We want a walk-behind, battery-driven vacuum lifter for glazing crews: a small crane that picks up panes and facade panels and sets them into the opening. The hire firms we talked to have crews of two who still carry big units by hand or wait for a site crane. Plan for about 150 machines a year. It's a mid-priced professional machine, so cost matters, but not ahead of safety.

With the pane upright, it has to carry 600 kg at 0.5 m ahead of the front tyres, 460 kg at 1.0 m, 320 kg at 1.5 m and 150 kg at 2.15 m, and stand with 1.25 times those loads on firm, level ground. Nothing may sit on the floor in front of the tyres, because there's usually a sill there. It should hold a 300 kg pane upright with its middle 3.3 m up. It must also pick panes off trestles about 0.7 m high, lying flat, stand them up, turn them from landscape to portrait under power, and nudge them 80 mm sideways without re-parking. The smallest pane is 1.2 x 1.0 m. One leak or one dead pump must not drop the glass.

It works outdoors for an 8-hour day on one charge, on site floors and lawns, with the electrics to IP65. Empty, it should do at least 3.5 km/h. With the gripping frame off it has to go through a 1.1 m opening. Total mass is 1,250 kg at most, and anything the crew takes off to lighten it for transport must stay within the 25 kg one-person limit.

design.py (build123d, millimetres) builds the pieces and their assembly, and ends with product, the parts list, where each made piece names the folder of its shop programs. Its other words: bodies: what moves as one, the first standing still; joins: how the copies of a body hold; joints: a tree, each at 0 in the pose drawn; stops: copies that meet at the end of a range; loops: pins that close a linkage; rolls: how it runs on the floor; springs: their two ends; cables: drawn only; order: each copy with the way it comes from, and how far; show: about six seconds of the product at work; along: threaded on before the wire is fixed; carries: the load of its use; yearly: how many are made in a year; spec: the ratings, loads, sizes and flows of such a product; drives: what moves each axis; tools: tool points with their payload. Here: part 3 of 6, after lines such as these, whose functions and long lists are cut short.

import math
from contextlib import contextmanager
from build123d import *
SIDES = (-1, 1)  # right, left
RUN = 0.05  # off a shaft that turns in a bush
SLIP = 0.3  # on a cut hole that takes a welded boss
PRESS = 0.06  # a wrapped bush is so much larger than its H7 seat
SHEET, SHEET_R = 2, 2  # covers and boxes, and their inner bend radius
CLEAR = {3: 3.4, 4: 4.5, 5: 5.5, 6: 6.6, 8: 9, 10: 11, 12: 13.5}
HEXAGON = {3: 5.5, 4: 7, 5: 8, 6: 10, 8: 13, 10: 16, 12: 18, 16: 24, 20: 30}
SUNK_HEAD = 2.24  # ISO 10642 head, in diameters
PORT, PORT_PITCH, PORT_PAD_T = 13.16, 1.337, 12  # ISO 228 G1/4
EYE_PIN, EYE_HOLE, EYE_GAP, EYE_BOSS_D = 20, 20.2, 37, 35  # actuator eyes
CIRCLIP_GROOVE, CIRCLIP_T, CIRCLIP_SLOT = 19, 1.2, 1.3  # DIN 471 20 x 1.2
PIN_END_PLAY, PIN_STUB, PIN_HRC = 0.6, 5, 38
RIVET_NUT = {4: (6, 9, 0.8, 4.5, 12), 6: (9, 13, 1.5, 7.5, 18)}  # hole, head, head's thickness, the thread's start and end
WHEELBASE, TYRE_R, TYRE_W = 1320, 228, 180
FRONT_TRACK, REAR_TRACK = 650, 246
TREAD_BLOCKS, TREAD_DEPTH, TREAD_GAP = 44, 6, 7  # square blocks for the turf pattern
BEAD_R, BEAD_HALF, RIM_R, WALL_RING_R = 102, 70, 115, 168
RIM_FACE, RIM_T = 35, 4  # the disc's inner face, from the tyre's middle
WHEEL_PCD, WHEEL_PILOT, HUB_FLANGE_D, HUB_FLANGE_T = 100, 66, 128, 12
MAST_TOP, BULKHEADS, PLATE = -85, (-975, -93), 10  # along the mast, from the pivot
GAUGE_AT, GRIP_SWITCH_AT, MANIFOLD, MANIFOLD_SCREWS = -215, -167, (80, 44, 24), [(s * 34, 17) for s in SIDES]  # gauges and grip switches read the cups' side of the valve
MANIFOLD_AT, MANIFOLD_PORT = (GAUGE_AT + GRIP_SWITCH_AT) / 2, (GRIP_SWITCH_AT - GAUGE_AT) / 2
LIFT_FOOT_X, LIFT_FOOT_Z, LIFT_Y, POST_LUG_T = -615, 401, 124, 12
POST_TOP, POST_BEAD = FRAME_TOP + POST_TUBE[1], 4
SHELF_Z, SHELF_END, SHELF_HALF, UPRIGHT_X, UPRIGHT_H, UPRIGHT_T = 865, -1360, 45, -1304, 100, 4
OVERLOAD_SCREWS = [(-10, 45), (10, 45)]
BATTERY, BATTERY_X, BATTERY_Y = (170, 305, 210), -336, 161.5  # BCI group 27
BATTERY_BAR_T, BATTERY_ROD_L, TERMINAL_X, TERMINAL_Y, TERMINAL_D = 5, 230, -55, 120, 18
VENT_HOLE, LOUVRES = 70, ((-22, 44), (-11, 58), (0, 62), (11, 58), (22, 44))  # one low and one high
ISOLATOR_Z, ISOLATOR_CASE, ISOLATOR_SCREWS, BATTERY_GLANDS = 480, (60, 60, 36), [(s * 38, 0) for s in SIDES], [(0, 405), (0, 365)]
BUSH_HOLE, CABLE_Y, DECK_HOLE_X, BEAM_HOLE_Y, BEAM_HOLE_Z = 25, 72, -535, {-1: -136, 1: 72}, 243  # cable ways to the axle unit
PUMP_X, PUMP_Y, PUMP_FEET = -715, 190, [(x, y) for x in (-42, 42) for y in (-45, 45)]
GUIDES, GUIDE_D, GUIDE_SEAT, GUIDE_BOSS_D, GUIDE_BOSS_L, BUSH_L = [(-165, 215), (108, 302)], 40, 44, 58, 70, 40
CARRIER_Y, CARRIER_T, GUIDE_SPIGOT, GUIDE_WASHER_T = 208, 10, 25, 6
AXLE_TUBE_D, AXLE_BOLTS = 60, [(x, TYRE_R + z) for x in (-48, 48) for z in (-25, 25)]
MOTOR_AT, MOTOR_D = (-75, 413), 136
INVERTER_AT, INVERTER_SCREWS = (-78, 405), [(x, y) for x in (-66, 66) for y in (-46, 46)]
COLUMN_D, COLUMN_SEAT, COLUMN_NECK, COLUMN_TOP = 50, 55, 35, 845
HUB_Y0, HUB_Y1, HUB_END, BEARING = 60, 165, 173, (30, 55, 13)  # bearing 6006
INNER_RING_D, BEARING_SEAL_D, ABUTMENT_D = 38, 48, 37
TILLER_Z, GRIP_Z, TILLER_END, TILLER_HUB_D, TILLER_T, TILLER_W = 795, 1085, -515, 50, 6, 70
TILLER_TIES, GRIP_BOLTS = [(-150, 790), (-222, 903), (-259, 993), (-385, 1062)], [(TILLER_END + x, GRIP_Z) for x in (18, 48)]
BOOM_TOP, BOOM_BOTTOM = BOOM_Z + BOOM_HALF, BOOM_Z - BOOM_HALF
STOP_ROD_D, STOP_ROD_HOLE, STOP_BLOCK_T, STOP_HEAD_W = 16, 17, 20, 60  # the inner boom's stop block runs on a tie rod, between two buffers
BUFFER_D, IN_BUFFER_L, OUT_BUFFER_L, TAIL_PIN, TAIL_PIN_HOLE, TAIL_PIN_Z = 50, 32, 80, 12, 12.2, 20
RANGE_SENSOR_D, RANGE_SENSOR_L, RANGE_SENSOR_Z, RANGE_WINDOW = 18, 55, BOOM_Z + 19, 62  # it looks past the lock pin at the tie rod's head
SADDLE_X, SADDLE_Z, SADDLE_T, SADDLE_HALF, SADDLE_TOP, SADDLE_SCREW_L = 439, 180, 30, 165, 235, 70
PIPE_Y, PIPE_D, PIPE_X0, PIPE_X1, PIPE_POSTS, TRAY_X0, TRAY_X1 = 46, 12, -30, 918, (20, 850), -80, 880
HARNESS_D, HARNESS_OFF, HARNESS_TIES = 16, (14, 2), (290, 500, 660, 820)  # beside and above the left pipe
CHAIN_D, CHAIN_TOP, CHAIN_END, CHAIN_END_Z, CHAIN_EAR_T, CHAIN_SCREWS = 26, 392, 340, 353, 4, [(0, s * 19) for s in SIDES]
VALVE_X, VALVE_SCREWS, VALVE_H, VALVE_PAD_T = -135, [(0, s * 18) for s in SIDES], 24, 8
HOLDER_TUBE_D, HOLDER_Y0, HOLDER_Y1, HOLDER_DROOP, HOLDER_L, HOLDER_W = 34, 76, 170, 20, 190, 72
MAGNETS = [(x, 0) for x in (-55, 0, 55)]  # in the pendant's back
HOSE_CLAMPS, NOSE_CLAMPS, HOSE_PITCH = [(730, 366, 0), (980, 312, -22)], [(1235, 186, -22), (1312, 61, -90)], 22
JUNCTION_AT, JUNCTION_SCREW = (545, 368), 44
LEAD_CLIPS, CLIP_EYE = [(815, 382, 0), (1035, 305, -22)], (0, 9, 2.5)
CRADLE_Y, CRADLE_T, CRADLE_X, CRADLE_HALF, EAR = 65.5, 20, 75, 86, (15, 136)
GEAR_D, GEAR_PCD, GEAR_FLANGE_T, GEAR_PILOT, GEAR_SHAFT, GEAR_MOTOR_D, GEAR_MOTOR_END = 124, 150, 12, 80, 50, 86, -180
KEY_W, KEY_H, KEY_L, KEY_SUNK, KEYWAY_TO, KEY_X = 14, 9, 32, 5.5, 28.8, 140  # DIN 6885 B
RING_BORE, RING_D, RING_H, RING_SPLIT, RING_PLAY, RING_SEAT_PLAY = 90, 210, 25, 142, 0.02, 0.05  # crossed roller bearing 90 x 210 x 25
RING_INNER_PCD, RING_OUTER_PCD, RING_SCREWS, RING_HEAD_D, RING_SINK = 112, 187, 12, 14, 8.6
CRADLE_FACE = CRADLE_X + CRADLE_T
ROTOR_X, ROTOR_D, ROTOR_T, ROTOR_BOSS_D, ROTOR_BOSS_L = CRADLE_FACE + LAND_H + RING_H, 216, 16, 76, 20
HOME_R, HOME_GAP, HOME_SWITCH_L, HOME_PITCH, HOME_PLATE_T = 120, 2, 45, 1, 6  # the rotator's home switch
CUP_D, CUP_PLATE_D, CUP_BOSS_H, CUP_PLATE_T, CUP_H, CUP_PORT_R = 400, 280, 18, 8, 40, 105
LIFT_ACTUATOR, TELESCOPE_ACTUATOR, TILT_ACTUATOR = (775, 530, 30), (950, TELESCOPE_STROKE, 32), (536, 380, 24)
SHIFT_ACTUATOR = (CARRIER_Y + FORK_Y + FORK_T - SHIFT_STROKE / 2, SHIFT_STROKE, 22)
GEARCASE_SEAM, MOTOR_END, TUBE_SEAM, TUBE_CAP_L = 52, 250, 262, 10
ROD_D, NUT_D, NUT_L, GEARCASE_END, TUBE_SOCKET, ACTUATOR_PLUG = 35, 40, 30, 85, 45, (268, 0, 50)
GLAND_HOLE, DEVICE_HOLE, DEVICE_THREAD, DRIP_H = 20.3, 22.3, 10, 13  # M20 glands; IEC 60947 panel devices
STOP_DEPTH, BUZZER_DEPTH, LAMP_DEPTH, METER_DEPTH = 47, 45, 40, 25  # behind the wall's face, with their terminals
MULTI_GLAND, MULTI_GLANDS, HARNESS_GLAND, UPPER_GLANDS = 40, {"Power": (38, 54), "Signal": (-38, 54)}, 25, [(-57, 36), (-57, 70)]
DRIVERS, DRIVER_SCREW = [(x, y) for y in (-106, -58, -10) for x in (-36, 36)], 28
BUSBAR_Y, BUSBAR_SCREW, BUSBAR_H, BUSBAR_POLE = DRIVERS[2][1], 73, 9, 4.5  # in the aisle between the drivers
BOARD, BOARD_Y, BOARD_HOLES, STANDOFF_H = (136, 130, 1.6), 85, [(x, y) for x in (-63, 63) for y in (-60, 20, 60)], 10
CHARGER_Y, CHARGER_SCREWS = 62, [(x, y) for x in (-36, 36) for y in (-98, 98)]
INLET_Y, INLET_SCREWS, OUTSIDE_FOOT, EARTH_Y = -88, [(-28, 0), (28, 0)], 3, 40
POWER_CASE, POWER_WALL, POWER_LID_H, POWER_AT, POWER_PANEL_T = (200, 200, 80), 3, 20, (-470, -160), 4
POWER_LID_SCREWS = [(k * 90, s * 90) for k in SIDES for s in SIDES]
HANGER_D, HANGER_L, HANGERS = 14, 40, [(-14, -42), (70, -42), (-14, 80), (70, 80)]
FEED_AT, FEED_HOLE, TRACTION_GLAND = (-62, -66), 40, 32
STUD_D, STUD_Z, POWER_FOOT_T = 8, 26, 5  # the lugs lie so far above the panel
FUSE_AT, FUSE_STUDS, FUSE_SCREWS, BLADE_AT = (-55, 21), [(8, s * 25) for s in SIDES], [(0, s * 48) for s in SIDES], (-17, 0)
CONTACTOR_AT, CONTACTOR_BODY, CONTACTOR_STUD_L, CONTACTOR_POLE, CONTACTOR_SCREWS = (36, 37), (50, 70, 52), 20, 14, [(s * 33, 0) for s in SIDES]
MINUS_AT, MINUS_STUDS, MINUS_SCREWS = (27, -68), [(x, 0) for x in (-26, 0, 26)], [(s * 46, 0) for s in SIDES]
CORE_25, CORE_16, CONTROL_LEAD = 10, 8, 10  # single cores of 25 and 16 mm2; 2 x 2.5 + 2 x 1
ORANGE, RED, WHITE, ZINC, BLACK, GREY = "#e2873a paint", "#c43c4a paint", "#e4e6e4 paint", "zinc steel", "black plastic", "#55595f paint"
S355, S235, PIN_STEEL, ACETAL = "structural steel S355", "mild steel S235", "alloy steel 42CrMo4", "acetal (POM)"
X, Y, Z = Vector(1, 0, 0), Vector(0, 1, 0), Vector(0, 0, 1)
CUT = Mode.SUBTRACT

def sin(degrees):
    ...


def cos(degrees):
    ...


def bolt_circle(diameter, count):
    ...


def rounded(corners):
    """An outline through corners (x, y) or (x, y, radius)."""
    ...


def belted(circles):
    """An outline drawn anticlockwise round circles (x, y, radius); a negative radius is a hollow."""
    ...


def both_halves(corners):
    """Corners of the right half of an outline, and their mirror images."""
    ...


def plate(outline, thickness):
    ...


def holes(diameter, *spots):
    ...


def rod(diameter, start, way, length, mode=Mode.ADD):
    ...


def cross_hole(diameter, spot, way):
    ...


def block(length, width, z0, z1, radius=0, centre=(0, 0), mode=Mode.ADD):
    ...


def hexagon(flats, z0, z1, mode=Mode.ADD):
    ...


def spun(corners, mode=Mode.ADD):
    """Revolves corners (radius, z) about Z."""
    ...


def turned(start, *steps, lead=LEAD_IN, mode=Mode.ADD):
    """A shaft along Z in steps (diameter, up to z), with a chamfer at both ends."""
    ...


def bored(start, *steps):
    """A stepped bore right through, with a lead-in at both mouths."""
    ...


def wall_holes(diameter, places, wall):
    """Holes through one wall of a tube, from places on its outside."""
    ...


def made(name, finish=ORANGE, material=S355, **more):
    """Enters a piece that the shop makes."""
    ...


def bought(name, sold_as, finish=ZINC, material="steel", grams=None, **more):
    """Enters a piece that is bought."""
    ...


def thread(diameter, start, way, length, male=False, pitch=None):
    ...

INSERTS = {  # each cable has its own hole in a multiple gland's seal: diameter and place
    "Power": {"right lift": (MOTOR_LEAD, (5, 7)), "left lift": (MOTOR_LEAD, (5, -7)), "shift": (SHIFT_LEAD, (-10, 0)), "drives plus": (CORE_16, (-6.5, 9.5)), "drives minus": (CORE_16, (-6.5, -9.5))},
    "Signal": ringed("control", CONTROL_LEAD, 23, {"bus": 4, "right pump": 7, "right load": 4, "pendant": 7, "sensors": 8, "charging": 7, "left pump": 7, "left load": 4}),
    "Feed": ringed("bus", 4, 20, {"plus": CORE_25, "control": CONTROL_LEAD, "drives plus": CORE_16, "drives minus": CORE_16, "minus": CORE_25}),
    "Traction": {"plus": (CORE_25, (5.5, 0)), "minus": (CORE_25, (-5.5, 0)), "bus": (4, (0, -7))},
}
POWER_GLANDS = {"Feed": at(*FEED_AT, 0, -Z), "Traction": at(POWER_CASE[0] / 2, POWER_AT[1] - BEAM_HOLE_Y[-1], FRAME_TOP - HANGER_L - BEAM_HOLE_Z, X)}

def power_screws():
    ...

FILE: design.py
@made("Power panel", ZINC, S235)
def make_power_panel():
    with BuildPart() as panel:
        extrude(rounded([(-26, -80, 4), (80, -80, 4), (80, 90, 4), (-78, 90, 4), (-78, -35, 4), (-26, -35, 10)]), POWER_PANEL_T, dir=Z)
        holes(CLEAR[6], *HANGERS)
        holes(4, *power_screws())
    return panel.part


# ================================================================ bought: wheels and drives
WHEEL = "foam-filled turf wheel 18x7-8, 4 holes on 100, 900 kg"
TRANSAXLE = "differential transaxle gearbox 55:1 with 24 V 1200 W AC motor, encoder and spring brake"
ROTATOR = "planetary gear motor 24 V 150 W, 2000:1, 600 N m, with brake and Hall encoder"
SLEWING_RING = "bolted crossed roller bearing 90 x 210 x 25, static 76.8 kN, sealed"  # an upright pane of 600 kg asks 40 kN, and 7.6 kN of the top M8 screw
THRUST_BEARING = "thrust ball bearing 51110, 50 x 70 x 14"
TILLER_HEAD = "tiller head 24 V with butterfly throttle, horn, belly button and hard-wired emergency stop, IP65"
PENDANT = "pendant control 24 V, ten hold-to-run buttons, RS-485, hard-wired emergency stop, IP65"
TILLER_STOP, PENDANT_STOP = (-95, 0, 50), (60, 0, 44)
CUP = "vacuum suction plate 400 mm, EPDM lip, M16, G1/4 port, 150 kg in shear"
ACTUATORS = {  # sizes, newtons, mm a second, amperes; the ratings follow from the load chart
    "Lift": (LIFT_ACTUATOR, 25000, 8, 20),  # 600 kg ask 23 kN of each with the boom at 50 degrees
    "Telescope": (TELESCOPE_ACTUATOR, 15000, 12, 20),  # 13 kN there, with the pads' friction
    "Tilt": (TILT_ACTUATOR, 25000, 8, 20),  # 22 kN there, with the pane upright; 24 at the top, tilted right down, where the limiter takes a tenth off the pane
    "Shift": (SHIFT_ACTUATOR, 6800, 8, 8),
}


@bought("Tyre", WHEEL, "#3d3e40 rubber", "rubber NR", 14500)
def make_tyre():
    half, floor = TYRE_W / 2, TYRE_R - TREAD_DEPTH
    flank = [(BEAD_R, BEAD_HALF), (RIM_R + 1, BEAD_HALF), (RIM_R + 16, half, 30), (WALL_RING_R - 3, half), (WALL_RING_R, half - 1.5), (WALL_RING_R + 3, half), (TYRE_R - 34, half, 50), (TYRE_R - 9, half - 18)]
    crown = [(r - drop, z + k * TREAD_GAP / 2) for z, drop in ((56, 4), (28, 1)) for r, k in ((TYRE_R, 1), (floor, 1), (floor, -1), (TYRE_R, -1))] + [(TYRE_R, TREAD_GAP / 2), (floor, TREAD_GAP / 2)]
    with BuildPart() as tyre:
        spun(flank + crown + [(c[0], -c[1], *c[2:]) for c in reversed(flank + crown)])
        sipe = Plane.XZ * rounded([(floor - 1, 1), (floor - 6, half - 26), (TYRE_R - 52, half + 2), (TYRE_R + 2, half + 2), (TYRE_R + 2, 1)])
        groove = extrude(sipe, TREAD_GAP / 2, both=True, mode=Mode.PRIVATE)
        with Locations(*[Rot(0, 0, 180 * k / TREAD_BLOCKS) * Rot(180 * (k % 2), 0, 0) for k in range(2 * TREAD_BLOCKS)]):
            add(groove, mode=CUT)
    return tyre.part


@bought("Rim", WHEEL, "#c3c7cd paint", grams=3000)
def make_rim():
    lip, pilot, disc = BEAD_HALF + 5, WHEEL_PILOT / 2 + 0.1, RIM_FACE + RIM_T
    with BuildPart() as rim:
        spun([(pilot, RIM_FACE), (74, RIM_FACE), (80, 18), (BEAD_R - 3, 18), (BEAD_R - 3, -lip, 4), (RIM_R, -lip, 3), (RIM_R, -BEAD_HALF), (BEAD_R, -BEAD_HALF),
              (BEAD_R, BEAD_HALF), (RIM_R, BEAD_HALF), (RIM_R, lip, 3), (BEAD_R - 3, lip, 4), (BEAD_R - 4, 46, 4), (90, 40, 4), (88, 22), (83, 22), (77, disc, 5), (pilot, disc)])
        for x, y in bolt_circle(WHEEL_PCD, 4):  # a pressed boss round each bolt
            rod(30, (x, y, disc), Z, 1.5)
            rod(26, (x, y, disc), Z, 1.5, CUT)
        holes(CLEAR[12], *bolt_circle(WHEEL_PCD, 4))
        rod(8, (93, 0, 40), Vector(-sin(30), 0, cos(30)), 28)  # filling valve
    return rim.part


@bought("Transaxle", TRANSAXLE, "#2b2c2e paint", "aluminium A356", 27000, threads=[thread(10, (x, z, s * CARRIER_Y), -s * Z, 16) for s in SIDES for x, z in AXLE_BOLTS])
def make_transaxle():
    reach = FRONT_TRACK / 2 + RIM_FACE - HUB_FLANGE_T - 30
    with BuildPart() as case:
        plate(belted([(0, TYRE_R, 70), (*MOTOR_AT, MOTOR_D / 2)]), 80)
        fillet(case.edges().filter_by(Axis.Z, reverse=True), 8)
        rod(AXLE_TUBE_D, (0, TYRE_R, -reach), Z, 2 * reach)
        for z in (-CARRIER_Y, CARRIER_Y - 16):
            block(122, 76, z, z + 16, 12, centre=(0, TYRE_R))
        rod(MOTOR_D - 20, (*MOTOR_AT, -40), -Z, 160)
        for fin in range(8):
            rod(MOTOR_D, (*MOTOR_AT, -50 - 18 * fin), -Z, 8)
        rod(104, (*MOTOR_AT, 40), Z, 48)  # brake
        rod(56, (*MOTOR_AT, 88), Z, 18)  # encoder
        for s in SIDES:
            rod(30.05, (0, TYRE_R, s * 20), s * Z, reach, CUT)
            rod(44.2, (0, TYRE_R, s * 9.9), s * Z, 20.2, CUT)
        holes(10, *AXLE_BOLTS)
    return case.part


@bought("Half shaft", TRANSAXLE, grams=3200, threads=[thread(12, (x, y, FRONT_TRACK / 2 + RIM_FACE), -Z, HUB_FLANGE_T) for x, y in bolt_circle(WHEEL_PCD, 4)])
def make_half_shaft():
    face = FRONT_TRACK / 2 + RIM_FACE
    with BuildPart() as shaft:
        turned(10, (44, 30), (30, face - HUB_FLANGE_T - 29), (56, face - HUB_FLANGE_T), (HUB_FLANGE_D, face), (WHEEL_PILOT, face + 10), (20, face + 30))
        hexagon(30, face + 10, face + 25)
        holes(12, *[(x, y, face) for x, y in bolt_circle(WHEEL_PCD, 4)])
    return shaft.part


def actuator_profile():
    """The tube's section, at the bottom of its socket in the gear case."""
    return Plane.YZ.offset(GEARCASE_END - TUBE_SOCKET) * rounded(both_halves([(23, -25, 10), (23, 25, 10)]))


def sunk_heads(way, *spots):
    """The heads of a bought unit's own screws, each in its counterbore."""
    for spot in spots:
        rod(7, spot, -way, 3, CUT)
        rod(5.5, Vector(spot) - way * 3, way, 2.5)
        rod(2.5, spot, -way, 2, CUT)


def make_actuator_motor():
    """Rear eye, gear case and motor. The pin lies along Y; the rod points along X."""
    case, seam = (rounded(both_halves([(38 - inset, inset - 33, 24 - inset), (38 - inset, 113 - inset, 34 - inset)])) for inset in (0, 1))
    with BuildPart() as motor:
        extrude(Plane.YZ.offset(22) * case, GEARCASE_END - 22, dir=X)
        fillet(motor.faces().sort_by(Axis.X)[0].edges(), 14)
        extrude(Plane.YZ.offset(GEARCASE_SEAM) * (case - seam), 1.5, dir=X, mode=CUT)
        extrude(Plane.YZ.offset(GEARCASE_END) * rounded(both_halves([(36, 26, 10), (36, 111, 32)])), MOTOR_END - GEARCASE_END, dir=X)
        fillet(motor.faces().sort_by(Axis.X)[-1].edges(), 8)
        for s in SIDES:
            rod(8, (GEARCASE_END, s * 38, 70), X, MOTOR_END - GEARCASE_END, CUT)  # flutes along the motor's cover
            ear = rounded([(MOTOR_END - 30, 34), (MOTOR_END - 18, -2, 3), (MOTOR_END - 8, -2, 3), (MOTOR_END - 8, 34)])
            extrude(Plane.XZ.offset(s * 26.2) * ear, 3, both=True)  # two ears steady the motor on the tube
        sunk_heads(X, *[(GEARCASE_END, s * 30, z) for s in SIDES for z in (-10, 18)], *[(MOTOR_END, s * 18, 84) for s in SIDES])
        plate(Plane.XZ * belted([(0, 0, 18), (24, -18, 0), (24, 18, 0)]), EYE_GAP - 1)
        cross_hole(EYE_HOLE, (0, 0, 0), Y)
        rod(26, (MOTOR_END, *ACTUATOR_PLUG[1:]), X, 5)  # the plug's collar
        rod(16, ACTUATOR_PLUG, -X, 20)
        extrude(actuator_profile(), TUBE_SOCKET, dir=X, mode=CUT)
    return motor.part


def make_actuator_tube(drawn_in, stroke, nose):
    end = drawn_in - nose
    with BuildPart() as barrel:
        extrude(actuator_profile(), end - GEARCASE_END + TUBE_SOCKET, dir=X)
        for s in SIDES:
            block(end - GEARCASE_END - 24, 3, -2, 2, centre=((end + GEARCASE_END) / 2, s * 23), mode=CUT)  # sensor slots
        seam = rounded(both_halves([(24, -26), (24, 26)])) - rounded(both_halves([(22, -24, 9), (22, 24, 9)]))
        for x in (end - TUBE_CAP_L, TUBE_SEAM):  # the seams of the end cap and of the foot
            if x < end:
                extrude(Plane.YZ.offset(x) * seam, 1, dir=X, mode=CUT)
        rod(NUT_D + 0.1, (end - NUT_L, 0, 0), -X, stroke + NUT_L, CUT)
        rod(ROD_D + 0.1, (end, 0, 0), -X, NUT_L, CUT)
    return barrel.part


def make_actuator_rod(drawn_in, stroke, nose):
    """Rod and drive nut, from the front pin."""
    length = nose + NUT_L + stroke
    with BuildPart() as ram:
        rod(ROD_D, (17, 0, 0), -X, length + 17)
        chamfer(ram.faces().sort_by(Axis.X)[-1].edges(), 4)
        rod(NUT_D, (-length, 0, 0), -X, NUT_L)
        cross_hole(EYE_HOLE, (0, 0, 0), Y)
    return ram.part


for use, ((length, stroke, _), newtons, speed, amperes) in ACTUATORS.items():
    actuator = f"electric linear actuator 24 V {amperes} A, {newtons} N, {speed} mm/s, stroke {stroke}, with brake, Hall pulses and end switches, IP66"
    bought(f"{use} motor", actuator, GREY, "aluminium A380", 4200)
    bought(f"{use} tube", actuator, "#dfe1e3 anodised aluminium", "aluminium 6063-T6", round(3 * length))
    bought(f"{use} rod", actuator, "chrome", "stainless steel 304", round(2 * length))


@bought("Rotator case", ROTATOR, "#a9b4bc paint", "aluminium A356", 9000)
def make_rotator_case():
    with BuildPart() as case:
        turned(GEAR_MOTOR_END + 24, (GEAR_MOTOR_D, -58), (GEAR_D - 16, -44), (GEAR_D - 24, -20), (GEAR_D, CRADLE_X), (GEAR_PILOT - 0.05, CRADLE_FACE + 5), lead=1)
        block(GEAR_D + 2, GEAR_D + 2, CRADLE_X - GEAR_FLANGE_T, CRADLE_X, 10)
        rod(GEAR_SHAFT + 0.05, (0, 0, 40), Z, 70, CUT)
        rod(60.2, (0, 0, 39.9), Z, 20.2, CUT)
        holes(CLEAR[8], *bolt_circle(GEAR_PCD, 4))
    return case.part


@bought("Rotator brake", ROTATOR, BLACK, "PA6", 500)
def make_rotator_brake():
    with BuildPart() as cap:
        turned(GEAR_MOTOR_END, (GEAR_MOTOR_D, GEAR_MOTOR_END + 24), lead=2)
    return cap.part


@bought("Rotator shaft", ROTATOR, "bright steel", grams=1100)
def make_rotator_shaft():
    with BuildPart() as shaft:
        turned(40, (60, 60), (GEAR_SHAFT - 0.02, ROTOR_X + ROTOR_T + ROTOR_BOSS_L), lead=1)
        block(KEY_H, KEY_W - 0.02, KEY_X - KEY_L / 2, KEY_X + KEY_L / 2, centre=(GEAR_SHAFT / 2 - KEY_SUNK + KEY_H / 2, 0))  # its key comes fitted
    return shaft.part


def raceway(radius):
    return [(radius, 0), (radius, RING_H / 2 - 6), (radius + 6, RING_H / 2), (radius, RING_H / 2 + 6), (radius, RING_H)]


@bought("Slewing inner ring", SLEWING_RING, "ground steel", "bearing steel 100Cr6", 1900, threads=[thread(8, (x, y, 0), Z, RING_H) for x, y in bolt_circle(RING_INNER_PCD, RING_SCREWS)])
def make_slewing_inner_ring():
    with BuildPart() as ring:
        spun([(RING_BORE / 2, 0, 1), *raceway(RING_SPLIT / 2), (RING_BORE / 2, RING_H, 1)])
        holes(8, *bolt_circle(RING_INNER_PCD, RING_SCREWS))
    return ring.part


@bought("Slewing outer ring", SLEWING_RING, "ground steel", "bearing steel 100Cr6", 3000)
def make_slewing_outer_ring():
    with BuildPart() as ring:
        spun([(RING_D / 2, 0, 1), *raceway(RING_SPLIT / 2 + 0.1), (RING_D / 2, RING_H, 1)])
        with Locations(*[(x, y, RING_H) for x, y in bolt_circle(RING_OUTER_PCD, RING_SCREWS)]):
            CounterBoreHole(CLEAR[8] / 2, RING_HEAD_D / 2, RING_SINK)
    return ring.part


def make_ring(bore, outside, height):
    """A washer, a plain bush or a bearing's ring."""
    with BuildPart() as ring:
        rod(outside, (0, 0, 0), Z, height)
        holes(bore, (0, 0))
    return ring.part


def make_plain_bush(bore, seat):
    with BuildPart() as bush:
        turned(0, (seat + PRESS, BUSH_L))
        holes(bore, (0, 0))
    return bush.part


def make_flanged_bush(bore, seat, length, flange):
    wall = (seat - bore) / 2
    with BuildPart() as bush:
        turned(wall - length, (seat + PRESS, 0), (flange, wall), lead=0.4)
        holes(bore, (0, 0))
    return bush.part


@bought("Hub bearing outer", "BEARING 6006", "bright steel")
def make_hub_bearing_outer():
    with BuildPart() as ring:
        turned(0, BEARING[1:], lead=0.3)
        bored(0, (BEARING_SEAL_D, 0.8), (INNER_RING_D + 0.4, BEARING[2] - 0.8), (BEARING_SEAL_D, BEARING[2]))
    return ring.part

@bought("Hub cap", f"pressed steel hub grease cap for a {BEARING[1]} mm bore", grams=60)
def make_hub_cap():
    with BuildPart() as cap:
        turned(HUB_Y1 + 1, (BEARING[1] + 0.08, HUB_END), (BEARING[1] + 5, HUB_END + 3), (BEARING[1], HUB_END + 27), lead=1)
        rod(BEARING[1] - 3, (0, 0, HUB_Y1), Z, HUB_END + 25.5 - HUB_Y1, CUT)
    return cap.part


THRUST_BORE = 50  # bore of the shaft washer
THRUST_OD = 70  # outside diameter of the housing washer
THRUST_H = 14  # height
THRUST_HB = 52  # bore of the housing washer, clear of the shaft
THRUST_R = 0.6  # smallest corner radius of the washers
THRUST_BALL = 7.938  # ball diameter
THRUST_N = 21  # balls


def thrust_helper(bore, outside):
    with BuildPart() as washer:
        Cylinder(outside / 2, (THRUST_H - 0.55 * THRUST_BALL) / 2, align=(Align.CENTER, Align.CENTER, Align.MIN))
        Cylinder(bore / 2, THRUST_H, mode=Mode.SUBTRACT)
        fillet(washer.edges().filter_by(GeomType.CIRCLE).group_by(Axis.Z)[0], THRUST_R)
        with Locations((0, 0, THRUST_H / 2 + 0.02 * THRUST_BALL - 0.02)):
            Torus((THRUST_BORE + THRUST_OD) / 4, 0.52 * THRUST_BALL, mode=Mode.SUBTRACT)  # the groove that the balls run in
    return washer.part


@bought("Thrust housing washer", THRUST_BEARING, "ground steel", "bearing steel 100Cr6", 59)
def make_thrust_housing_washer():
    return thrust_helper(THRUST_HB, THRUST_OD)


@bought("Thrust balls", THRUST_BEARING, "bright steel", "bearing steel 100Cr6", 40)
def make_thrust_balls():
    with BuildPart() as balls:
        Cylinder((THRUST_BORE + THRUST_OD) / 4 + 0.58 * THRUST_BALL, 0.35 * THRUST_BALL)  # the cage
        Cylinder((THRUST_BORE + THRUST_OD) / 4 - 0.58 * THRUST_BALL, THRUST_H, mode=Mode.SUBTRACT)
        with PolarLocations((THRUST_BORE + THRUST_OD) / 4, THRUST_N):
            Sphere(THRUST_BALL / 2)
    return Pos(0, 0, THRUST_H / 2) * balls.part


@bought("Thrust shaft washer", THRUST_BEARING, "ground steel", "bearing steel 100Cr6", 61)
def make_thrust_shaft_washer():
    return Location((0, 0, THRUST_H), (180, 0, 0)) * thrust_helper(THRUST_BORE, THRUST_OD - 0.2)


BUSH_STRIP = "mild steel strip with sintered bronze and PTFE lining"
bought("In buffer", f"elastomer spring ISO 10069-1, {BUFFER_D} x {STOP_ROD_HOLE} x {IN_BUFFER_L}, 90 Shore A", "red rubber", "polyurethane rubber", 70)  # 60 J in 8 mm
bought("Out buffer", f"elastomer spring ISO 10069-1, {BUFFER_D} x {STOP_ROD_HOLE} x {OUT_BUFFER_L}, 90 Shore A", "red rubber", "polyurethane rubber", 175)  # 200 J in 24 mm
bought("Hub bearing inner", "BEARING 6006", "bright steel")
bought("Spring seat", "composite thrust washer 35 x 52 x 1.5", "tin-plated steel", BUSH_STRIP, 13)
bought("Link bush", "flanged composite bush 20 x 23 x 21.5, flange 30", "tin-plated steel", BUSH_STRIP, 20)
bought("Main bush", "flanged composite bush 35 x 39 x 26, flange 47", "tin-plated steel", BUSH_STRIP, 55)
bought("Trunnion bush", "flanged composite bush 35 x 39 x 16, flange 47", "tin-plated steel", BUSH_STRIP, 37)
bought("Guide bush", "wrapped composite bush 40 x 44 x 40", "tin-plated steel", BUSH_STRIP, 80)
bought("Column bush", "wrapped composite bush 50 x 55 x 40", "tin-plated steel", BUSH_STRIP, 125)


# ================================================================ bought: vacuum
PORT_STUD = [thread(PORT, (0, 0, 0), -Z, 8, True, PORT_PITCH)]
ELBOW_MOUTH, TEE_BRANCH = (24, 0, 16), (22, 0, 4.5)


@bought("Cup plate", CUP, "aluminium", "aluminium 6061-T6", 2700, threads=[thread(16, (0, 0, 0), Z, 24), thread(PORT, (CUP_PORT_R, 0, CUP_BOSS_H), Z, 12, pitch=PORT_PITCH)])
def make_cup_plate():
    back = CUP_BOSS_H + CUP_PLATE_T
    with BuildPart() as cup:
        turned(0, (44, CUP_BOSS_H), (CUP_PLATE_D, back), (CUP_D - 44, back + 5))
        rod(16, (0, 0, 0), Z, 25, CUT)
        holes(PORT, (CUP_PORT_R, 0))
        turned(back + 4, (26, back + 6), (14, back + 7.5))  # the centre screw and its washer
    return cup.part


@bought("Cup seal", CUP, "#8d9094 rubber", "rubber EPDM", 350)
def make_cup_seal():
    back, rim = CUP_BOSS_H + CUP_PLATE_T, CUP_D / 2 - 22
    with BuildPart() as seal:
        spun([(rim, back), (rim - 6, back), (rim - 6, back - 2), (rim + 6, back - 2), (CUP_D / 2, CUP_H - 1), (CUP_D / 2, CUP_H), (rim + 14, CUP_H), (rim - 6, back + 8), (rim - 6, back + 5), (rim, back + 5)])
    return seal.part


def port_stud(flats):
    rod(PORT, (0, 0, 0), -Z, 8)
    hexagon(flats, 0, 8)


@bought("Hose elbow", "push-in elbow fitting G1/4, 8 mm tube", "nickel", "brass", 22, threads=PORT_STUD)
def make_hose_elbow():
    with BuildPart() as elbow:
        port_stud(17)
        block(15, 15, 8, 24, 4)
        rod(14, ELBOW_MOUTH, -X, 20)
        rod(6, (0, 0, -8), Z, 25, CUT)
        rod(8, ELBOW_MOUTH, -X, 28, CUT)
    return elbow.part


@bought("Check valve", "vacuum check valve, G1/4, 8 mm tube", "brass", "brass", 60, threads=PORT_STUD)
def make_check_valve():
    with BuildPart() as valve:
        port_stud(19)
        turned(8, (18, 30), (14, 40))
        bored(-8, (6, 28), (8, 40))
    return valve.part


@bought("Intake filter", "in-line vacuum filter with water trap and membrane, 8 mm stem and 8 mm tube", "clear", "PC", 30)
def make_intake_filter():
    with BuildPart() as trap:  # one keeps rain and dust from each tank and its check valve, one from each pump
        turned(-12, (8, 0), (28, 40), (14, 52))
        bored(-12, (5.5, 40), (8, 52))
    return trap.part


@bought("Drain plug", "hexagon screw plug G1/4 with seal", "brass", "brass", 18, threads=PORT_STUD)
def make_drain_plug():
    with BuildPart() as plug:  # at each tank's lowest point; the tank is waxed inside through this port
        port_stud(17)
    return plug.part


MANIFOLD_PORTS = [((s * MANIFOLD_PORT, 0, MANIFOLD[2]), -Z) for s in SIDES] + [((0, MANIFOLD[1] / 2, MANIFOLD[2] / 2), -Y)]


@bought("Manifold", "distributor block, three G1/4 ports", "aluminium", "aluminium 6061-T6", 200, threads=[thread(PORT, *port, 12, pitch=PORT_PITCH) for port in MANIFOLD_PORTS])
def make_manifold():
    length, width, height = MANIFOLD
    with BuildPart() as manifold:
        block(length, width, 0, height, 3)
        for port in MANIFOLD_PORTS:
            rod(PORT, *port, width / 2 - 2, CUT)
        rod(8, (-MANIFOLD_PORT, 0, height / 2), X, 2 * MANIFOLD_PORT, CUT)
        holes(CLEAR[4], *MANIFOLD_SCREWS)
    return manifold.part


@bought("Vacuum switch", "vacuum switch 24 V, G1/4, -0.7 and -0.78 bar, IP65", "nickel", "brass", 70, threads=PORT_STUD)
@bought("Grip switch", "vacuum switch 24 V, G1/4, -0.6 and -0.63 bar, IP65", "brass", "brass", 70, threads=PORT_STUD)
def make_vacuum_switch():
    with BuildPart() as switch:
        port_stud(22)
        turned(8, (26, 32), (12, 40))
    return switch.part


GAUGE = "back-entry pressure gauge 50, vacuum -1 to 0 bar, G1/4"
GAUGE_D = 49  # outside diameter of the case
GAUGE_DEPTH = 27.5  # depth of the case
GAUGE_TD = 13.16  # thread diameter
GAUGE_PITCH = 1.337  # thread pitch
GAUGE_TL = 13  # length of the stud with its tip
GAUGE_TIP = 2  # length of the tip that centres the washer
GAUGE_TIPD = 5  # diameter of the tip
GAUGE_SW = 14  # across the spanner flats
GAUGE_NECK = 8  # from the thread's shoulder to the back of the case
GAUGE_REST = -135  # pointer at zero, anticlockwise from the top


@bought("Gauge stem", GAUGE, "brass", "brass", 32, threads=[thread(PORT, (0, 0, 0), -Z, GAUGE_TL - GAUGE_TIP, True, PORT_PITCH)])
def make_gauge_stem():
    down, up = (Align.CENTER, Align.CENTER, Align.MAX), (Align.CENTER, Align.CENTER, Align.MIN)
    with BuildPart() as stem:
        Box(GAUGE_SW, GAUGE_SW, GAUGE_NECK, align=up)  # the spanner flats
        Cylinder(GAUGE_TD / 2, GAUGE_TL - GAUGE_TIP, align=down)
        chamfer(stem.edges().group_by(Axis.Z)[0], GAUGE_PITCH / 2)
        Cylinder(GAUGE_TIPD / 2, GAUGE_TL, align=down)
        Cylinder(GAUGE_TIPD / 4, GAUGE_TL + 2, align=down, mode=Mode.SUBTRACT)
    return stem.part


@bought("Gauge case", GAUGE, "black paint", S235, 59)
def make_gauge_case():
    up = (Align.CENTER, Align.CENTER, Align.MIN)
    with BuildPart() as case:
        with Locations((0, 0, GAUGE_NECK)):
            Cylinder(GAUGE_D / 2 - 1, GAUGE_DEPTH, align=up)
        fillet(case.edges().group_by(Axis.Z)[0], 2)
        with Locations((0, 0, GAUGE_NECK + GAUGE_DEPTH - 6)):
            Cylinder(GAUGE_D / 2, 6, align=up)  # the ring that holds the window
        fillet(case.edges().group_by(Axis.Z)[-1], 0.9)
        with Locations((0, 0, GAUGE_NECK + GAUGE_DEPTH - 5)):
            Cylinder(GAUGE_D / 2 - 2.5, 5, align=up, mode=Mode.SUBTRACT)
    return case.part


@bought("Gauge dial", GAUGE, "white paint", "aluminium", 2.4)
def make_gauge_dial():
    with BuildPart() as dial:
        with BuildSketch(Plane.XY.offset(GAUGE_NECK + GAUGE_DEPTH - 5)):
            Circle(GAUGE_D / 2 - 2.6)
            with PolarLocations(GAUGE_D * 0.385, 51, -45, 270, endpoint=True):
                Rectangle(GAUGE_D * 0.03, GAUGE_D * 0.005, mode=Mode.SUBTRACT)
            with PolarLocations(GAUGE_D * 0.37, 11, -45, 270, endpoint=True):
                Rectangle(GAUGE_D * 0.06, GAUGE_D * 0.012, mode=Mode.SUBTRACT)
        extrude(amount=0.5)
    return dial.part


@bought("Gauge pointer", GAUGE, "black paint", "aluminium", 0.23)
def make_gauge_pointer():
    with BuildPart() as pointer:
        with BuildSketch(Plane.XY.offset(GAUGE_NECK + GAUGE_DEPTH - 4.3)):
            Circle(GAUGE_D * 0.05)
            with Locations(Location((0, 0, 0), (0, 0, GAUGE_REST))):
                Polygon((-GAUGE_D * 0.025, -GAUGE_D * 0.13), (GAUGE_D * 0.025, -GAUGE_D * 0.13), (GAUGE_D * 0.004, GAUGE_D * 0.36), (-GAUGE_D * 0.004, GAUGE_D * 0.36), align=None)
        extrude(amount=0.5)
    return pointer.part


@bought("Vacuum pump", "diaphragm vacuum pump 24 V 60 W, 32 l/min, -0.85 bar, on rubber feet", "#3a3c40 paint", "aluminium A380", 2200)
def make_vacuum_pump():
    with BuildPart() as pump:
        block(100, 106, 0, 5, 8)
        block(44, 80, 5, 24)
        rod(62, (0, -30, 48), Y, 115)
        block(66, 54, 14, 92, 8, centre=(0, -52))
        block(72, 62, 92, 108, 10, centre=(0, -52))
        rod(12, (-36, -52, 100), -X, 12)
        holes(CLEAR[5], *PUMP_FEET)
    return pump.part


@bought("Release valve", "twin 3/2 hand lever valve for vacuum, 8 mm tube, with safety catch and a sealed contact that is closed at release", "aluminium", "aluminium 6061-T6", 600)
def make_release_valve():
    port = SADDLE_TOP + PIPE_D / 2 - BOOM_TOP - VALVE_PAD_T
    with BuildPart() as valve:
        block(50, 2 * PIPE_Y + 22, 0, VALVE_H, 6)
        for s in SIDES:
            rod(16, (-45, s * PIPE_Y, port), X, 90)
            cross_hole(8, (0, s * PIPE_Y, port), X)
        rod(20, (0, 0, VALVE_H), Z, 14)
        block(14, 30, 4, VALVE_H - 2, 2, centre=(30, 0))  # the contact
        rod(8, (0, 0, VALVE_H + 8), -X, 95)
        with Locations((-98, 0, VALVE_H + 8)):
            Sphere(11)
        holes(CLEAR[6], *VALVE_SCREWS)
    return valve.part


@bought("Pipe union", "push-in reducing union, 12 mm to 8 mm tube", "nickel", "brass", 35)
def make_pipe_union():
    with BuildPart() as union:
        turned(-18, (20, 2), (15, 22))
        bored(-18, (PIPE_D, 0), (8, 22))
    return union.part


@bought("Pipe tee", "push-in reducing tee, 12 mm to 8 and 8 mm tube", "nickel", "brass", 50)
def make_pipe_tee():
    with BuildPart() as tee:
        turned(-18, (20, 12), (15, 26))
        rod(14, TEE_BRANCH, -X, TEE_BRANCH[0])
        bored(-18, (PIPE_D, 0), (8, 26))
        rod(8, TEE_BRANCH, -X, TEE_BRANCH[0], CUT)
    return tee.part


@bought("Hose clamp", "twin tube clamp DIN 3015-3, 8 mm", BLACK, "PP", 20)
@bought("Coupling clamp", "twin tube clamp DIN 3015-3, 10 mm", BLACK, "PP", 20)
def make_twin_clamp(bore):
    with BuildPart() as clamp:
        block(30, 40, 0, 22, 3)
        for s in SIDES:  # the cross that is pressed into its cover plate
            with Locations(Pos(0, 0, 22) * Rot(0, 0, s * 54)):
                Box(40, 1.5, 1.2, mode=CUT)
        holes(CLEAR[6], (0, 0))
        for s in SIDES:
            cross_hole(bore, (0, s * HOSE_PITCH / 2, 11), X)
    return clamp.part


@bought("Hose coupling", "quick coupling for 8 mm vacuum hose, 10 mm neck", "nickel", "brass", 55)
def make_hose_coupling():
    with BuildPart() as coupling:
        turned(-18, (10, 15), (17, 28), (20, 52), (14, 66))
        holes(8.2, (0, 0))
    return coupling.part


@bought("Hose tee", "push-in tee for 8 mm tube, with fixing hole", BLACK, "PBT-GF30", 15)
def make_hose_tee():
    with BuildPart() as tee:
        block(44, 15, 0, 16, 3, centre=(0, 11))
        block(12, 14, 0, 16, 3)
        rod(14, (0, 17, 8), Y, 15)
        cross_hole(8.2, (0, 11, 8), X)
        rod(8, (0, 11, 8), Y, 22, CUT)
        holes(CLEAR[4], (0, 0))
    return tee.part


# ================================================================ bought: electrics
PANEL_STUD = [thread(22, (0, 0, 0), -Z, DEVICE_THREAD, True, 1.5)]


@bought("Battery", "AGM deep-cycle battery 12 V 105 Ah, group 27", BLACK, "PP", 29000)
def make_battery():
    with BuildPart() as battery:
        block(*BATTERY[:2], 0, BATTERY[2], 8)
        for s in SIDES:
            rod(TERMINAL_D, (TERMINAL_X, s * TERMINAL_Y, BATTERY[2]), Z, 20)
    return battery.part


@bought("Battery clamp", "battery terminal clamp with insulating cover, 25 mm2", BLACK, "brass", 70)
def make_battery_clamp():
    with BuildPart() as clamp:
        turned(2, (28, 24), lead=2)
        rod(TERMINAL_D, (0, 0, 0), Z, 20, CUT)
    return clamp.part


@bought("Terminal fuse", "battery terminal clamp with 160 A slow fuse, 25 A fuse for the charger and insulating cover, 32 V", "red plastic", "brass", 130)
def make_terminal_fuse():
    with BuildPart() as fuse:
        add(make_battery_clamp())
        block(22, 40, 2, 22, 3, centre=(0, 30))
    return fuse.part


@bought("Vent plug", "snap-in louvre vent for a 70 mm hole, 16 cm2 open", BLACK, "PA6", 25)
def make_vent_plug():
    with BuildPart() as vent:  # lets the charging gas out
        turned(-SHEET - 3, (VENT_HOLE + 1.2, -SHEET), (VENT_HOLE, 0), (VENT_HOLE + 10, 8), lead=1)
        rod(VENT_HOLE - 3, (0, 0, 0), -Z, SHEET + 3, CUT)
        for y, width in LOUVRES:  # they slope down and outward
            with Locations(Pos(0, y, 2) * Rot(40, 0, 0)):
                Box(width, 6, 24, mode=CUT)
    return vent.part


@bought("Earth lug", "bare ring terminal 2.5 mm2, M6, serrated", "tin-plated copper", "copper", 2)
def make_earth_lug():
    with BuildPart() as lug:
        extrude(belted([(0, 0, 6), (2.5, 12, 0), (-2.5, 12, 0)]), 1, dir=Z)
        rod(4.6, (0, 9, 2.5), Y, 9)
        holes(6.4, (0, 0))
    return lug.part


@bought("Isolator", "surface-mount battery isolator switch 24 V 250 A with key, two M8 studs, IP65", "red plastic", "PA6", 280)
def make_isolator():
    width, height, depth = ISOLATOR_CASE
    with BuildPart() as switch:  # its studs and their lugs lie in its own case, outside the box
        block(width + 30, 30, 0, 5, 8)
        block(width, height, 0, depth, 10)
        turned(-5, (20, 0), (24, depth + 10), (12, depth + 22))
        block(10, 56, depth + 20, depth + 42, 3, centre=(0, -12))
        holes(CLEAR[5], *ISOLATOR_SCREWS)
    return switch.part


def module(length, width, height, foot, screw, spots):
    """A potted unit on a foot with holes, which stands out at both ends."""
    with BuildPart() as unit:
        block(2 * max(x for x, _ in spots) + 2.5 * screw, width, 0, foot, 3)
        block(length, width, foot, height, 4)
        fillet(unit.faces().sort_by(Axis.Z)[-1].edges(), 2)
        holes(CLEAR[screw], *spots)
    return unit.part


TWO_SCREWS = [(s * DRIVER_SCREW, 0) for s in SIDES]


@bought("Inverter", "AC traction inverter 24 V 120 A with brake output, IP65", BLACK, "aluminium A380", 1100)
def make_inverter():
    return module(116, 110, 42, 8, 6, INVERTER_SCREWS)


@bought("Motor driver", "H-bridge motor driver 24 V 30 A, fused and current limited, with 2 A brake output, Hall input and two limit switch inputs", "blue plastic", "PA6", 80)
def make_motor_driver():
    return module(44, 42, 26, 4, 4, TWO_SCREWS)


@bought("Busbar", "two-pole busbar terminal block 48 V 100 A, seven screw terminals a pole", BLACK, "PA6", 110)
def make_busbar():
    return module(136, 20, BUSBAR_H, 3, 3, [(s * BUSBAR_SCREW, 0) for s in SIDES])


@bought("Contactor", "single-pole DC contactor, 24 V coil, 150 A, magnetic blow-out, two M8 studs, on its bracket", BLACK, "PA6", 480)
def make_contactor():
    width, length, height = CONTACTOR_BODY
    with BuildPart() as contactor:
        block(80, 44, 0, POWER_FOOT_T, 4)
        block(width, length, 0, height, 4)
        for s in SIDES:
            rod(STUD_D, (s * CONTACTOR_POLE, -length / 2, STUD_Z), -Y, CONTACTOR_STUD_L)
            block(6.3, 0.8, height, height + 8, centre=(s * 5, 22))  # the coil's tabs
        holes(CLEAR[4], *CONTACTOR_SCREWS)
    return contactor.part


def stud_block(length, width, studs, screws):
    """An insulating foot with M8 studs on posts."""
    with BuildPart() as foot:
        block(length, width, 0, POWER_FOOT_T, 4)
        for spot in studs:
            rod(22, (*spot, 0), Z, STUD_Z - CORE_25 / 2)
            rod(STUD_D, (*spot, 0), Z, STUD_Z + 14)
        holes(CLEAR[4], *screws)
    return foot.part


@bought("Fuse block", "fuse block 32 V: 100 A slow MEGA fuse on two M8 studs, 15 A blade fuse off the input stud", BLACK, "PA6", 150)
def make_fuse_block():
    with BuildPart() as fuses:
        add(stud_block(50, 110, FUSE_STUDS, FUSE_SCREWS))
        block(19, 30, 0, STUD_Z + 2, 2, centre=(FUSE_STUDS[0][0], 0))
        block(12, 26, 0, STUD_Z + 10, 2, centre=BLADE_AT)
    return fuses.part


@bought("Minus bar", "busbar 48 V 250 A with three M8 studs", BLACK, "PA6", 140)
def make_minus_bar():
    with BuildPart() as bar:
        add(stud_block(104, 24, MINUS_STUDS, MINUS_SCREWS))
        block(MINUS_STUDS[-1][0] - MINUS_STUDS[0][0], 20, 0, STUD_Z - CORE_25 / 2)
    return bar.part


def enclosure(depth):
    """Half of a moulded box, with a post in each corner."""
    length, width, _ = POWER_CASE
    with BuildPart() as half:
        block(length, width, 0, depth, 8)
        block(length - 2 * POWER_WALL, width - 2 * POWER_WALL, POWER_WALL, depth, 5, mode=CUT)
        for spot in POWER_LID_SCREWS:
            block(15, 15, 0, depth, 4, centre=spot)
    return half.part


@bought("Power box", "polycarbonate enclosure 200 x 200 x 100, IP67: base, drilled to order", "grey plastic", "PC V0", 440,
        threads=[thread(4, (*spot, POWER_CASE[2]), -Z, 12) for spot in POWER_LID_SCREWS])
def make_power_box():
    with BuildPart() as box:
        add(enclosure(POWER_CASE[2]))
        holes(MULTI_GLAND + SLIP, FEED_AT)
        holes(CLEAR[6], *HANGERS)
        wall_holes(TRACTION_GLAND + SLIP, [POWER_GLANDS["Traction"]], POWER_WALL)
        for spot in POWER_LID_SCREWS:
            rod(4, (*spot, POWER_CASE[2]), -Z, 13, CUT)
    return box.part


@bought("Power lid", "polycarbonate enclosure 200 x 200 x 100, IP67: lid with foamed-in gasket", "grey plastic", "PC V0", 200)
def make_power_lid():
    with BuildPart() as lid:
        add(enclosure(POWER_LID_H))
        holes(CLEAR[4], *POWER_LID_SCREWS)
    return lid.part


@bought("Junction box", "potted junction box 24 V 25 A with keyed sockets, IP67", "grey plastic", "PC", 140)
def make_junction_box():
    return module(74, 44, 32, 4, 4, [(s * JUNCTION_SCREW, 0) for s in SIDES])


@bought("Charger", "battery charger 110-230 V to 24 V 15 A, fused, double insulated, IP65", "aluminium", "aluminium 6063-T6", 1900)
def make_charger():
    with BuildPart() as charger:
        add(module(180, 92, 56, OUTSIDE_FOOT, 5, [(y, x) for x, y in CHARGER_SCREWS]))
        block(160, 56, 55, 56, 6, mode=CUT)  # the sunk face, and the window of its lamps
        block(44, 26, 54, 55, 2, centre=(48, 0), mode=CUT)
        for y in (-39, -33, 33, 39):  # cooling ribs
            block(164, 3, 53, 56, centre=(0, y), mode=CUT)
    return charger.part


@bought("Mains inlet", "surface mains inlet 230 V 16 A with flap, IP67", "blue plastic", "PA6", 180)
def make_mains_inlet():
    with BuildPart() as inlet:
        add(module(44, 84, 52, OUTSIDE_FOOT, 5, INLET_SCREWS))
        rod(42, (0, -42, 28), -Y, 42)
        rod(48, (0, -84, 28), -Y, 6)  # the flap, shut, and its hinge
        rod(9, (-11, -84, 53), X, 22)
    return inlet.part


def panel_device(depth, *steps):
    """A device for a 22 mm hole, so deep behind the panel."""
    with BuildPart() as device:
        turned(-depth, (22, 0), *steps, lead=2)
    return device.part


@bought("Stop button", "emergency stop button 22 mm, 40 mm head, twist release, 2 NC", "red plastic", "PA6", 56, threads=PANEL_STUD)
def make_stop_button():
    return panel_device(STOP_DEPTH, (29.5, 11), (22, 22), (40, 39))


@bought("Green lamp", "green LED warning beacon 24 V 0.5 W, 22 mm fixing, IP65", "green plastic", "PC", 20, threads=PANEL_STUD)
@bought("Red lamp", "red LED warning beacon 6-30 V 0.5 W, 22 mm fixing, IP65", "red plastic", "PC", 20, threads=PANEL_STUD)
def make_lamp():
    return panel_device(LAMP_DEPTH, (29, 5), (26, 16))


@bought("Buzzer", "panel buzzer 22 mm, 6-30 V DC, 95 dB", BLACK, "PA6", 30, threads=PANEL_STUD)
def make_buzzer():
    return panel_device(BUZZER_DEPTH, (34, 22))


@bought("Battery meter", "battery charge meter 24 V, 22 mm fixing", BLACK, "PC", 60, threads=PANEL_STUD)
def make_battery_meter():
    return panel_device(METER_DEPTH, (54, 16))


@bought("Panel nut", "fixing ring M22 x 1.5", "grey plastic", "PA6", 4, threads=[thread(22, (0, 0, 0), Z, 6, pitch=1.5)])
def make_panel_nut():
    return make_ring(22, 29, 6)


@bought("Cable gland", "cable gland M20 x 1.5, cable 7 to 13 mm, nylon, IP68", BLACK, "PA6", 13, threads=[thread(20, (0, 0, 0), -Z, 9, True, 1.5)])
@bought("Harness gland", "nylon gland M25 with 1.5 pitch for leads of 9 to 17 mm, IP68", BLACK, "PA6", 20, threads=[thread(HARNESS_GLAND, (0, 0, 0), -Z, 9, True, 1.5)])
def make_cable_gland(size, bore):
    with BuildPart() as gland:
        turned(-9, (size, 0), (size + 1, 27), lead=1.5)
        hexagon(size + 5, 0, 6)
        hexagon(size + 5, 12, 22)
        holes(bore, (0, 0))
    return gland.part


MULTI_STUD = [thread(MULTI_GLAND, (0, 0, 0), -Z, 10, True, 1.5)]


@bought("Power gland", "cable gland M40 x 1.5 with multiple seal, 2 x 12, 1 x 9 and 2 x 8 mm, nylon, IP68", BLACK, "PA6", 60, threads=MULTI_STUD)
@bought("Signal gland", "cable gland M40 x 1.5 with multiple seal, 1 x 10, 1 x 8, 4 x 7 and 3 x 4 mm, nylon, IP68", BLACK, "PA6", 60, threads=MULTI_STUD)
@bought("Feed gland", "cable gland M40 x 1.5 with multiple seal, 3 x 10, 2 x 8 and 1 x 4 mm, nylon, IP68", BLACK, "PA6", 60, threads=MULTI_STUD)
@bought("Traction gland", "cable gland M32 x 1.5 with multiple seal, 2 x 10 and 1 x 4 mm, nylon, IP68", BLACK, "PA6", 40, threads=[thread(TRACTION_GLAND, (0, 0, 0), -Z, 10, True, 1.5)])
def make_multiple_gland(kind, size=MULTI_GLAND):
    with BuildPart() as gland:
        turned(-10, (size, 0), (size + 2, 38), lead=1.5)
        hexagon(size + 8, 0, 7)
        hexagon(size + 8, 16, 31)
        for diameter, spot in INSERTS[kind].values():
            holes(diameter, spot)
    return gland.part


@bought("Deck grommet", "rubber grommet for a 25 mm hole, 25 x 21, 2 mm panel", "black rubber", "rubber EPDM", 3, flexible=True)
@bought("Beam grommet", "rubber grommet for a 25 mm hole, 25 x 21, 5 mm panel", "black rubber", "rubber EPDM", 4, flexible=True)
@bought("Feed grommet", "rubber grommet for a 40 mm hole, 40 x 36, 2 mm panel", "black rubber", "rubber EPDM", 5, flexible=True)
def make_grommet(panel, hole=BUSH_HOLE):
    with BuildPart() as grommet:
        turned(-panel - 1.5, (hole + 3, -panel), (hole, 0), (hole + 6, 2), lead=1)
        holes(hole - 4, (0, 0))
    return grommet.part


@bought("Cable tie", "weatherproof nylon cable tie, 7.6 wide", BLACK, "PA6", flexible=True)
def make_cable_tie():
    outside, inside = (belted([(0, 0, PIPE_D / 2 + strap), (*HARNESS_OFF, HARNESS_D / 2 + strap)]) for strap in (1.5, 0))
    with BuildPart() as tie:
        extrude(outside - inside, 7.6, dir=Z)
    return tie.part


@bought("Lead clip", "screw-down cable clip for a 5 mm lead", BLACK, "PA6", 3)
def make_lead_clip():
    with BuildPart() as clip:
        block(18, 26, 0, 6, 2, centre=(0, 3))
        block(18, 5, 0, 5, centre=CLIP_EYE[:2], mode=CUT)
        holes(CLEAR[4], (0, 0))
    return clip.part


@bought("Chain end", f"end bracket for a {CHAIN_D} mm drag chain", BLACK, "PA6-GF30", 12)
def make_chain_end():
    with BuildPart() as bracket:
        block(20, 48, 0, CHAIN_EAR_T, 3)
        block(20, CHAIN_D + 4, 0, CHAIN_D + 5)
        block(20, CHAIN_D + 0.4, 0, CHAIN_D + 2, mode=CUT)
        holes(CLEAR[4], *CHAIN_SCREWS)
    return bracket.part


@bought("Gland nut", "gland locknut M20 x 1.5, nylon", BLACK, "PA6", 2, threads=[thread(20, (0, 0, 0), Z, 6, pitch=1.5)])
@bought("Gland nut M25", "gland locknut M25 x 1.5, nylon", BLACK, "PA6", 3, threads=[thread(HARNESS_GLAND, (0, 0, 0), Z, 6, pitch=1.5)])
@bought("Traction gland nut", "gland locknut M32 x 1.5, nylon", BLACK, "PA6", 5, threads=[thread(TRACTION_GLAND, (0, 0, 0), Z, 6, pitch=1.5)])
@bought("Large gland nut", "gland locknut M40 x 1.5, nylon", BLACK, "PA6", 7, threads=[thread(MULTI_GLAND, (0, 0, 0), Z, 6, pitch=1.5)])
def make_gland_nut(size, flats):
    with BuildPart() as nut:
        hexagon(flats, 0, 6)
        holes(size, (0, 0))
    return nut.part


@bought("Standoff", "hexagon standoff M3 x 10, male-female", "brass", "brass", 2, threads=[thread(3, (0, 0, 0), -Z, 4, True), thread(3, (0, 0, STANDOFF_H), -Z, 7)])
def make_standoff():
    with BuildPart() as standoff:
        hexagon(HEXAGON[3], 0, STANDOFF_H)
        rod(3, (0, 0, 0), -Z, 4)
        rod(3, (0, 0, STANDOFF_H), -Z, 7, CUT)
    return standoff.part


@bought("Tiller head", TILLER_HEAD, BLACK, "PA6-GF30", 1700)
def make_tiller_head():
    with BuildPart() as head:
        for x, width, height in ((0, 70, 64), (-50, 96, 82), (-130, 150, 100), (-200, 176, 100), (-245, 150, 88)):
            with BuildSketch(Plane.YZ.offset(x)):
                RectangleRounded(width, height, 22)
        loft()
        for s in SIDES:
            with BuildLine(mode=Mode.PRIVATE):
                handle = FilletPolyline((-45, s * 20, 0), (-95, s * 195, -26), (-205, s * 195, -26), (-205, s * 50, 0), radius=42)
            with BuildSketch(Plane(handle @ 0, z_dir=handle % 0)):
                Circle(16)
            sweep(path=handle)
            rod(58, (-205, s * 70, 0), s * Y, 36)  # throttle
        rod(36, TILLER_STOP, -Z, 20)
        block(64, TILLER_HUB_D, -24, 24, centre=(32, 0))
        for x, _ in GRIP_BOLTS:
            cross_hole(CLEAR[8], (x - TILLER_END, 0, 0), Y)
    return head.part


@bought("Belly button", TILLER_HEAD, "red plastic", "PA6", 80)
def make_belly_button():
    with BuildPart() as button:
        block(20, 110, -32, 32, centre=(-255, 0))
        fillet(button.edges().filter_by(Axis.X), 16)
        fillet(button.faces().sort_by(Axis.X)[0].edges(), 10)
    return button.part


@bought("Pendant", PENDANT, GREY, "PA6", 450)
def make_pendant():
    with BuildPart() as pendant:
        block(HOLDER_L - 20, HOLDER_W - 12, 0, 44, 10)
        fillet(pendant.faces().sort_by(Axis.Z)[-1].edges(), 5)
        with Locations((-20, 0, 44)), GridLocations(23, 24, 5, 2):
            Cylinder(8, 8)
        with Locations(*MAGNETS):
            add(make_pendant_magnet(), mode=CUT)
    return pendant.part


@bought("Tiller stop", TILLER_HEAD, "red plastic", "PA6", 25)
@bought("Pendant stop", PENDANT, "red plastic", "PA6", 25)
def make_mushroom():
    with BuildPart() as button:
        turned(0, (20, 7), (32, 17), lead=3)
    return button.part


@bought("Pendant magnet", "MAGNET 30x5", "nickel")
def make_pendant_magnet():
    with BuildPart() as magnet:
        rod(30, (0, 0, 0), Z, 5)
    return magnet.part


@bought("Overload switch", "plunger limit switch 24 V 3 A, EN 50047, IP67", GREY, "PA6", 90)
def make_overload_switch():
    axis = UPRIGHT_X + WHEELBASE
    with BuildPart() as switch:
        block(31, 66, 0, 30, 3, centre=(0, 66))
        rod(18, (0, 33, axis), -Y, 24)
        rod(10, (0, 9, axis), -Y, 9 + SHELF_Z + PLATE - COLUMN_TOP)
        holes(CLEAR[4], *OVERLOAD_SCREWS)
    return switch.part


@bought("Home switch", "inductive proximity sensor M12 x 1, 4 mm range, 24 V PNP, IP67", "nickel", "brass", 25, threads=[thread(12, (0, 0, 0), Z, HOME_SWITCH_L, True, HOME_PITCH)])
def make_home_switch():
    with BuildPart() as switch:
        turned(0, (12, HOME_SWITCH_L))
    return switch.part


@bought("Switch nut", "sensor lock nut M12 x 1", "nickel", "brass", 4, threads=[thread(12, (0, 0, 0), Z, 4, pitch=HOME_PITCH)])
@bought("Sensor nut", "sensor lock nut M18 x 1", "nickel", "brass", 8, threads=[thread(RANGE_SENSOR_D, (0, 0, 0), Z, 4, pitch=HOME_PITCH)])
def make_switch_nut(size, flats):
    with BuildPart() as nut:
        hexagon(flats, 0, 4)
        holes(size, (0, 0))
    return nut.part


@bought("Extension sensor", "optical distance sensor M18 x 1, 100 to 2000 mm, 24 V, 4-20 mA, IP67", "nickel", "brass", 60,
        threads=[thread(RANGE_SENSOR_D, (0, 0, 0), Z, RANGE_SENSOR_L, True, HOME_PITCH)])
def make_extension_sensor():
    with BuildPart() as sensor:
        turned(0, (RANGE_SENSOR_D, RANGE_SENSOR_L))
    return sensor.part


@bought("Load pin", "load measuring pin 20 mm with flag and circlip groove, 30 kN, 24 V, 4-20 mA, IP67", "stainless steel", "stainless steel 420", 270)
def make_load_pin():
    half, shank, drop = EYE_GAP / 2 + POST_LUG_T, EYE_PIN - RUN, LIFT_FOOT_Z - POST_TOP - SLIP
    with BuildPart() as pin:  # its head lies inboard, and its flag on the post keeps it from turning
        turned(-half - 22, (28, -half), (shank, half + PIN_END_PLAY), (CIRCLIP_GROOVE, half + PIN_END_PLAY + CIRCLIP_SLOT), (shank, half + PIN_STUB), lead=1)
        block(drop, 24, -half - 14, -half - 10, centre=(drop / 2, 0))
    return pin.part


@bought("Arm plug", "ribbed end plug for round tube 34 x 2.5", "white plastic", "TPE", 12)
def make_arm_plug():
    with BuildPart() as plug:
        turned(-14, (HOLDER_TUBE_D - 8, 0), (HOLDER_TUBE_D, 4), lead=1.5)
        for z in (-11, -7.5, -4):
            rod(HOLDER_TUBE_D - 4, (0, 0, z), Z, 1.2)
    return plug.part


@bought("Crossbar plug", "ribbed end plug for square tube 50 x 50 x 5", BLACK, "TPE", 12)
@bought("Cup arm plug", "ribbed end plug for square tube 50 x 50 x 3", BLACK, "TPE", 12)
def make_square_plug(section):
    width, _, wall = section
    inside = width - 2 * wall
    with BuildPart() as plug:
        block(width, width, 0, 3, 2 * wall)
        chamfer(plug.faces().sort_by(Axis.Z)[-1].edges(), 1.5)
        block(inside - 3, inside - 3, -10, 0, wall)
        for z in (-8, -4.5):
            block(inside + 0.6, inside + 0.6, z, z + 1.2, wall + 0.3)
        block(inside - 8, inside - 8, -10, 0, 2, mode=CUT)
    return plug.part


# ================================================================ bought: fasteners and knobs
def make_screw(standard, size, length):
    """ISO 4017 hexagon, ISO 4762 cap, ISO 7380 button or ISO 10642 countersunk head, or ISO 4026 set screw."""
    tip, r = min(0.1 * size, 0.6), size / 2
    shank = [(0, -length), (r - tip, -length), (r, tip - length)]
    with BuildPart() as screw:
        if standard == "ISO4017":
            spun([*shank, (r, 0), (0, 0)])
            hexagon(HEXAGON[size], 0, {8: 5.3, 10: 6.4, 12: 7.5}[size])
        elif standard == "ISO4762":
            head = {3: 5.5, 4: 7, 5: 8.5, 6: 10, 8: 13, 12: 18}[size] / 2
            spun([*shank, (r, 0), (head, 0), (head, 0.9 * size), (head - 0.1 * size, size), (0, size)])
            hexagon(0.8 * size, 0.45 * size, size, CUT)
        elif standard == "ISO4026":
            spun([*shank, (r, 0), (0, 0)])
            hexagon(0.5 * size, -0.6 * size, 0, CUT)
        elif standard == "ISO7380":
            head = {3: 5.7, 4: 7.6, 5: 9.5, 6: 10.5, 8: 14}[size] / 2
            spun([*shank, (r, 0), (head, 0), (head, 0.1 * size), (0.8 * head, 0.35 * size), (0.42 * size, 0.55 * size), (0, 0.55 * size)])
            hexagon(0.62 * size, 0.2 * size, size, CUT)
        else:
            spun([*shank, (r, r - SUNK_HEAD * r), (SUNK_HEAD * r, 0), (0, 0)])
            hexagon(0.62 * size, -0.44 * size, 0, CUT)
    return screw.part


def make_lock_nut(size):
    height, collar = {4: (3.2, 1.8), 5: (4.7, 1.5), 8: (6.8, 2.4), 10: (8.4, 3), 20: (18, 6)}[size]
    with BuildPart() as nut:
        hexagon(HEXAGON[size], 0, height)
        rod(0.88 * HEXAGON[size], (0, 0, height), Z, collar)
        holes(size, (0, 0))
    return nut.part


def make_weld_nut(size):
    with BuildPart() as nut:
        hexagon(HEXAGON[size] + 1, 0, 0.8 * size)
        holes(size, (0, 0))
    return nut.part


def make_rivet_nut(size):
    hole, head, thickness, start, end = RIVET_NUT[size]
    with BuildPart() as nut:
        turned(-end - 2, (hole, 0), (head, thickness), lead=0.3)
        rod(size, (0, 0, 0), -Z, end, CUT)
        rod(1.2 * size, (0, 0, -start), Z, start + thickness, CUT)
    return nut.part

def make_shoulder_screw(diameter, length, size):
    with BuildPart() as screw:
        turned(-length - size - 6, (size, -length), (diameter - RUN, 0), (1.5 * diameter, 0.7 * diameter), lead=1)
        hexagon(diameter / 2, 0.3 * diameter, diameter, CUT)
    return screw.part


def make_circlip():
    inner, lugs = CIRCLIP_GROOVE / 2, [(s * 3.8, -10.9) for s in SIDES]
    with BuildPart() as clip:
        with BuildSketch():
            with Locations((0, 0.5)):
                Circle(inner + 2.1)
            with Locations(*lugs):
                RectangleRounded(4.4, 4.4, 1)
            Circle(inner, mode=CUT)
            Rectangle(3.6, 2 * inner, align=(Align.CENTER, Align.MAX), mode=CUT)
        extrude(amount=CIRCLIP_T)
        holes(2, *lugs)
    return clip.part
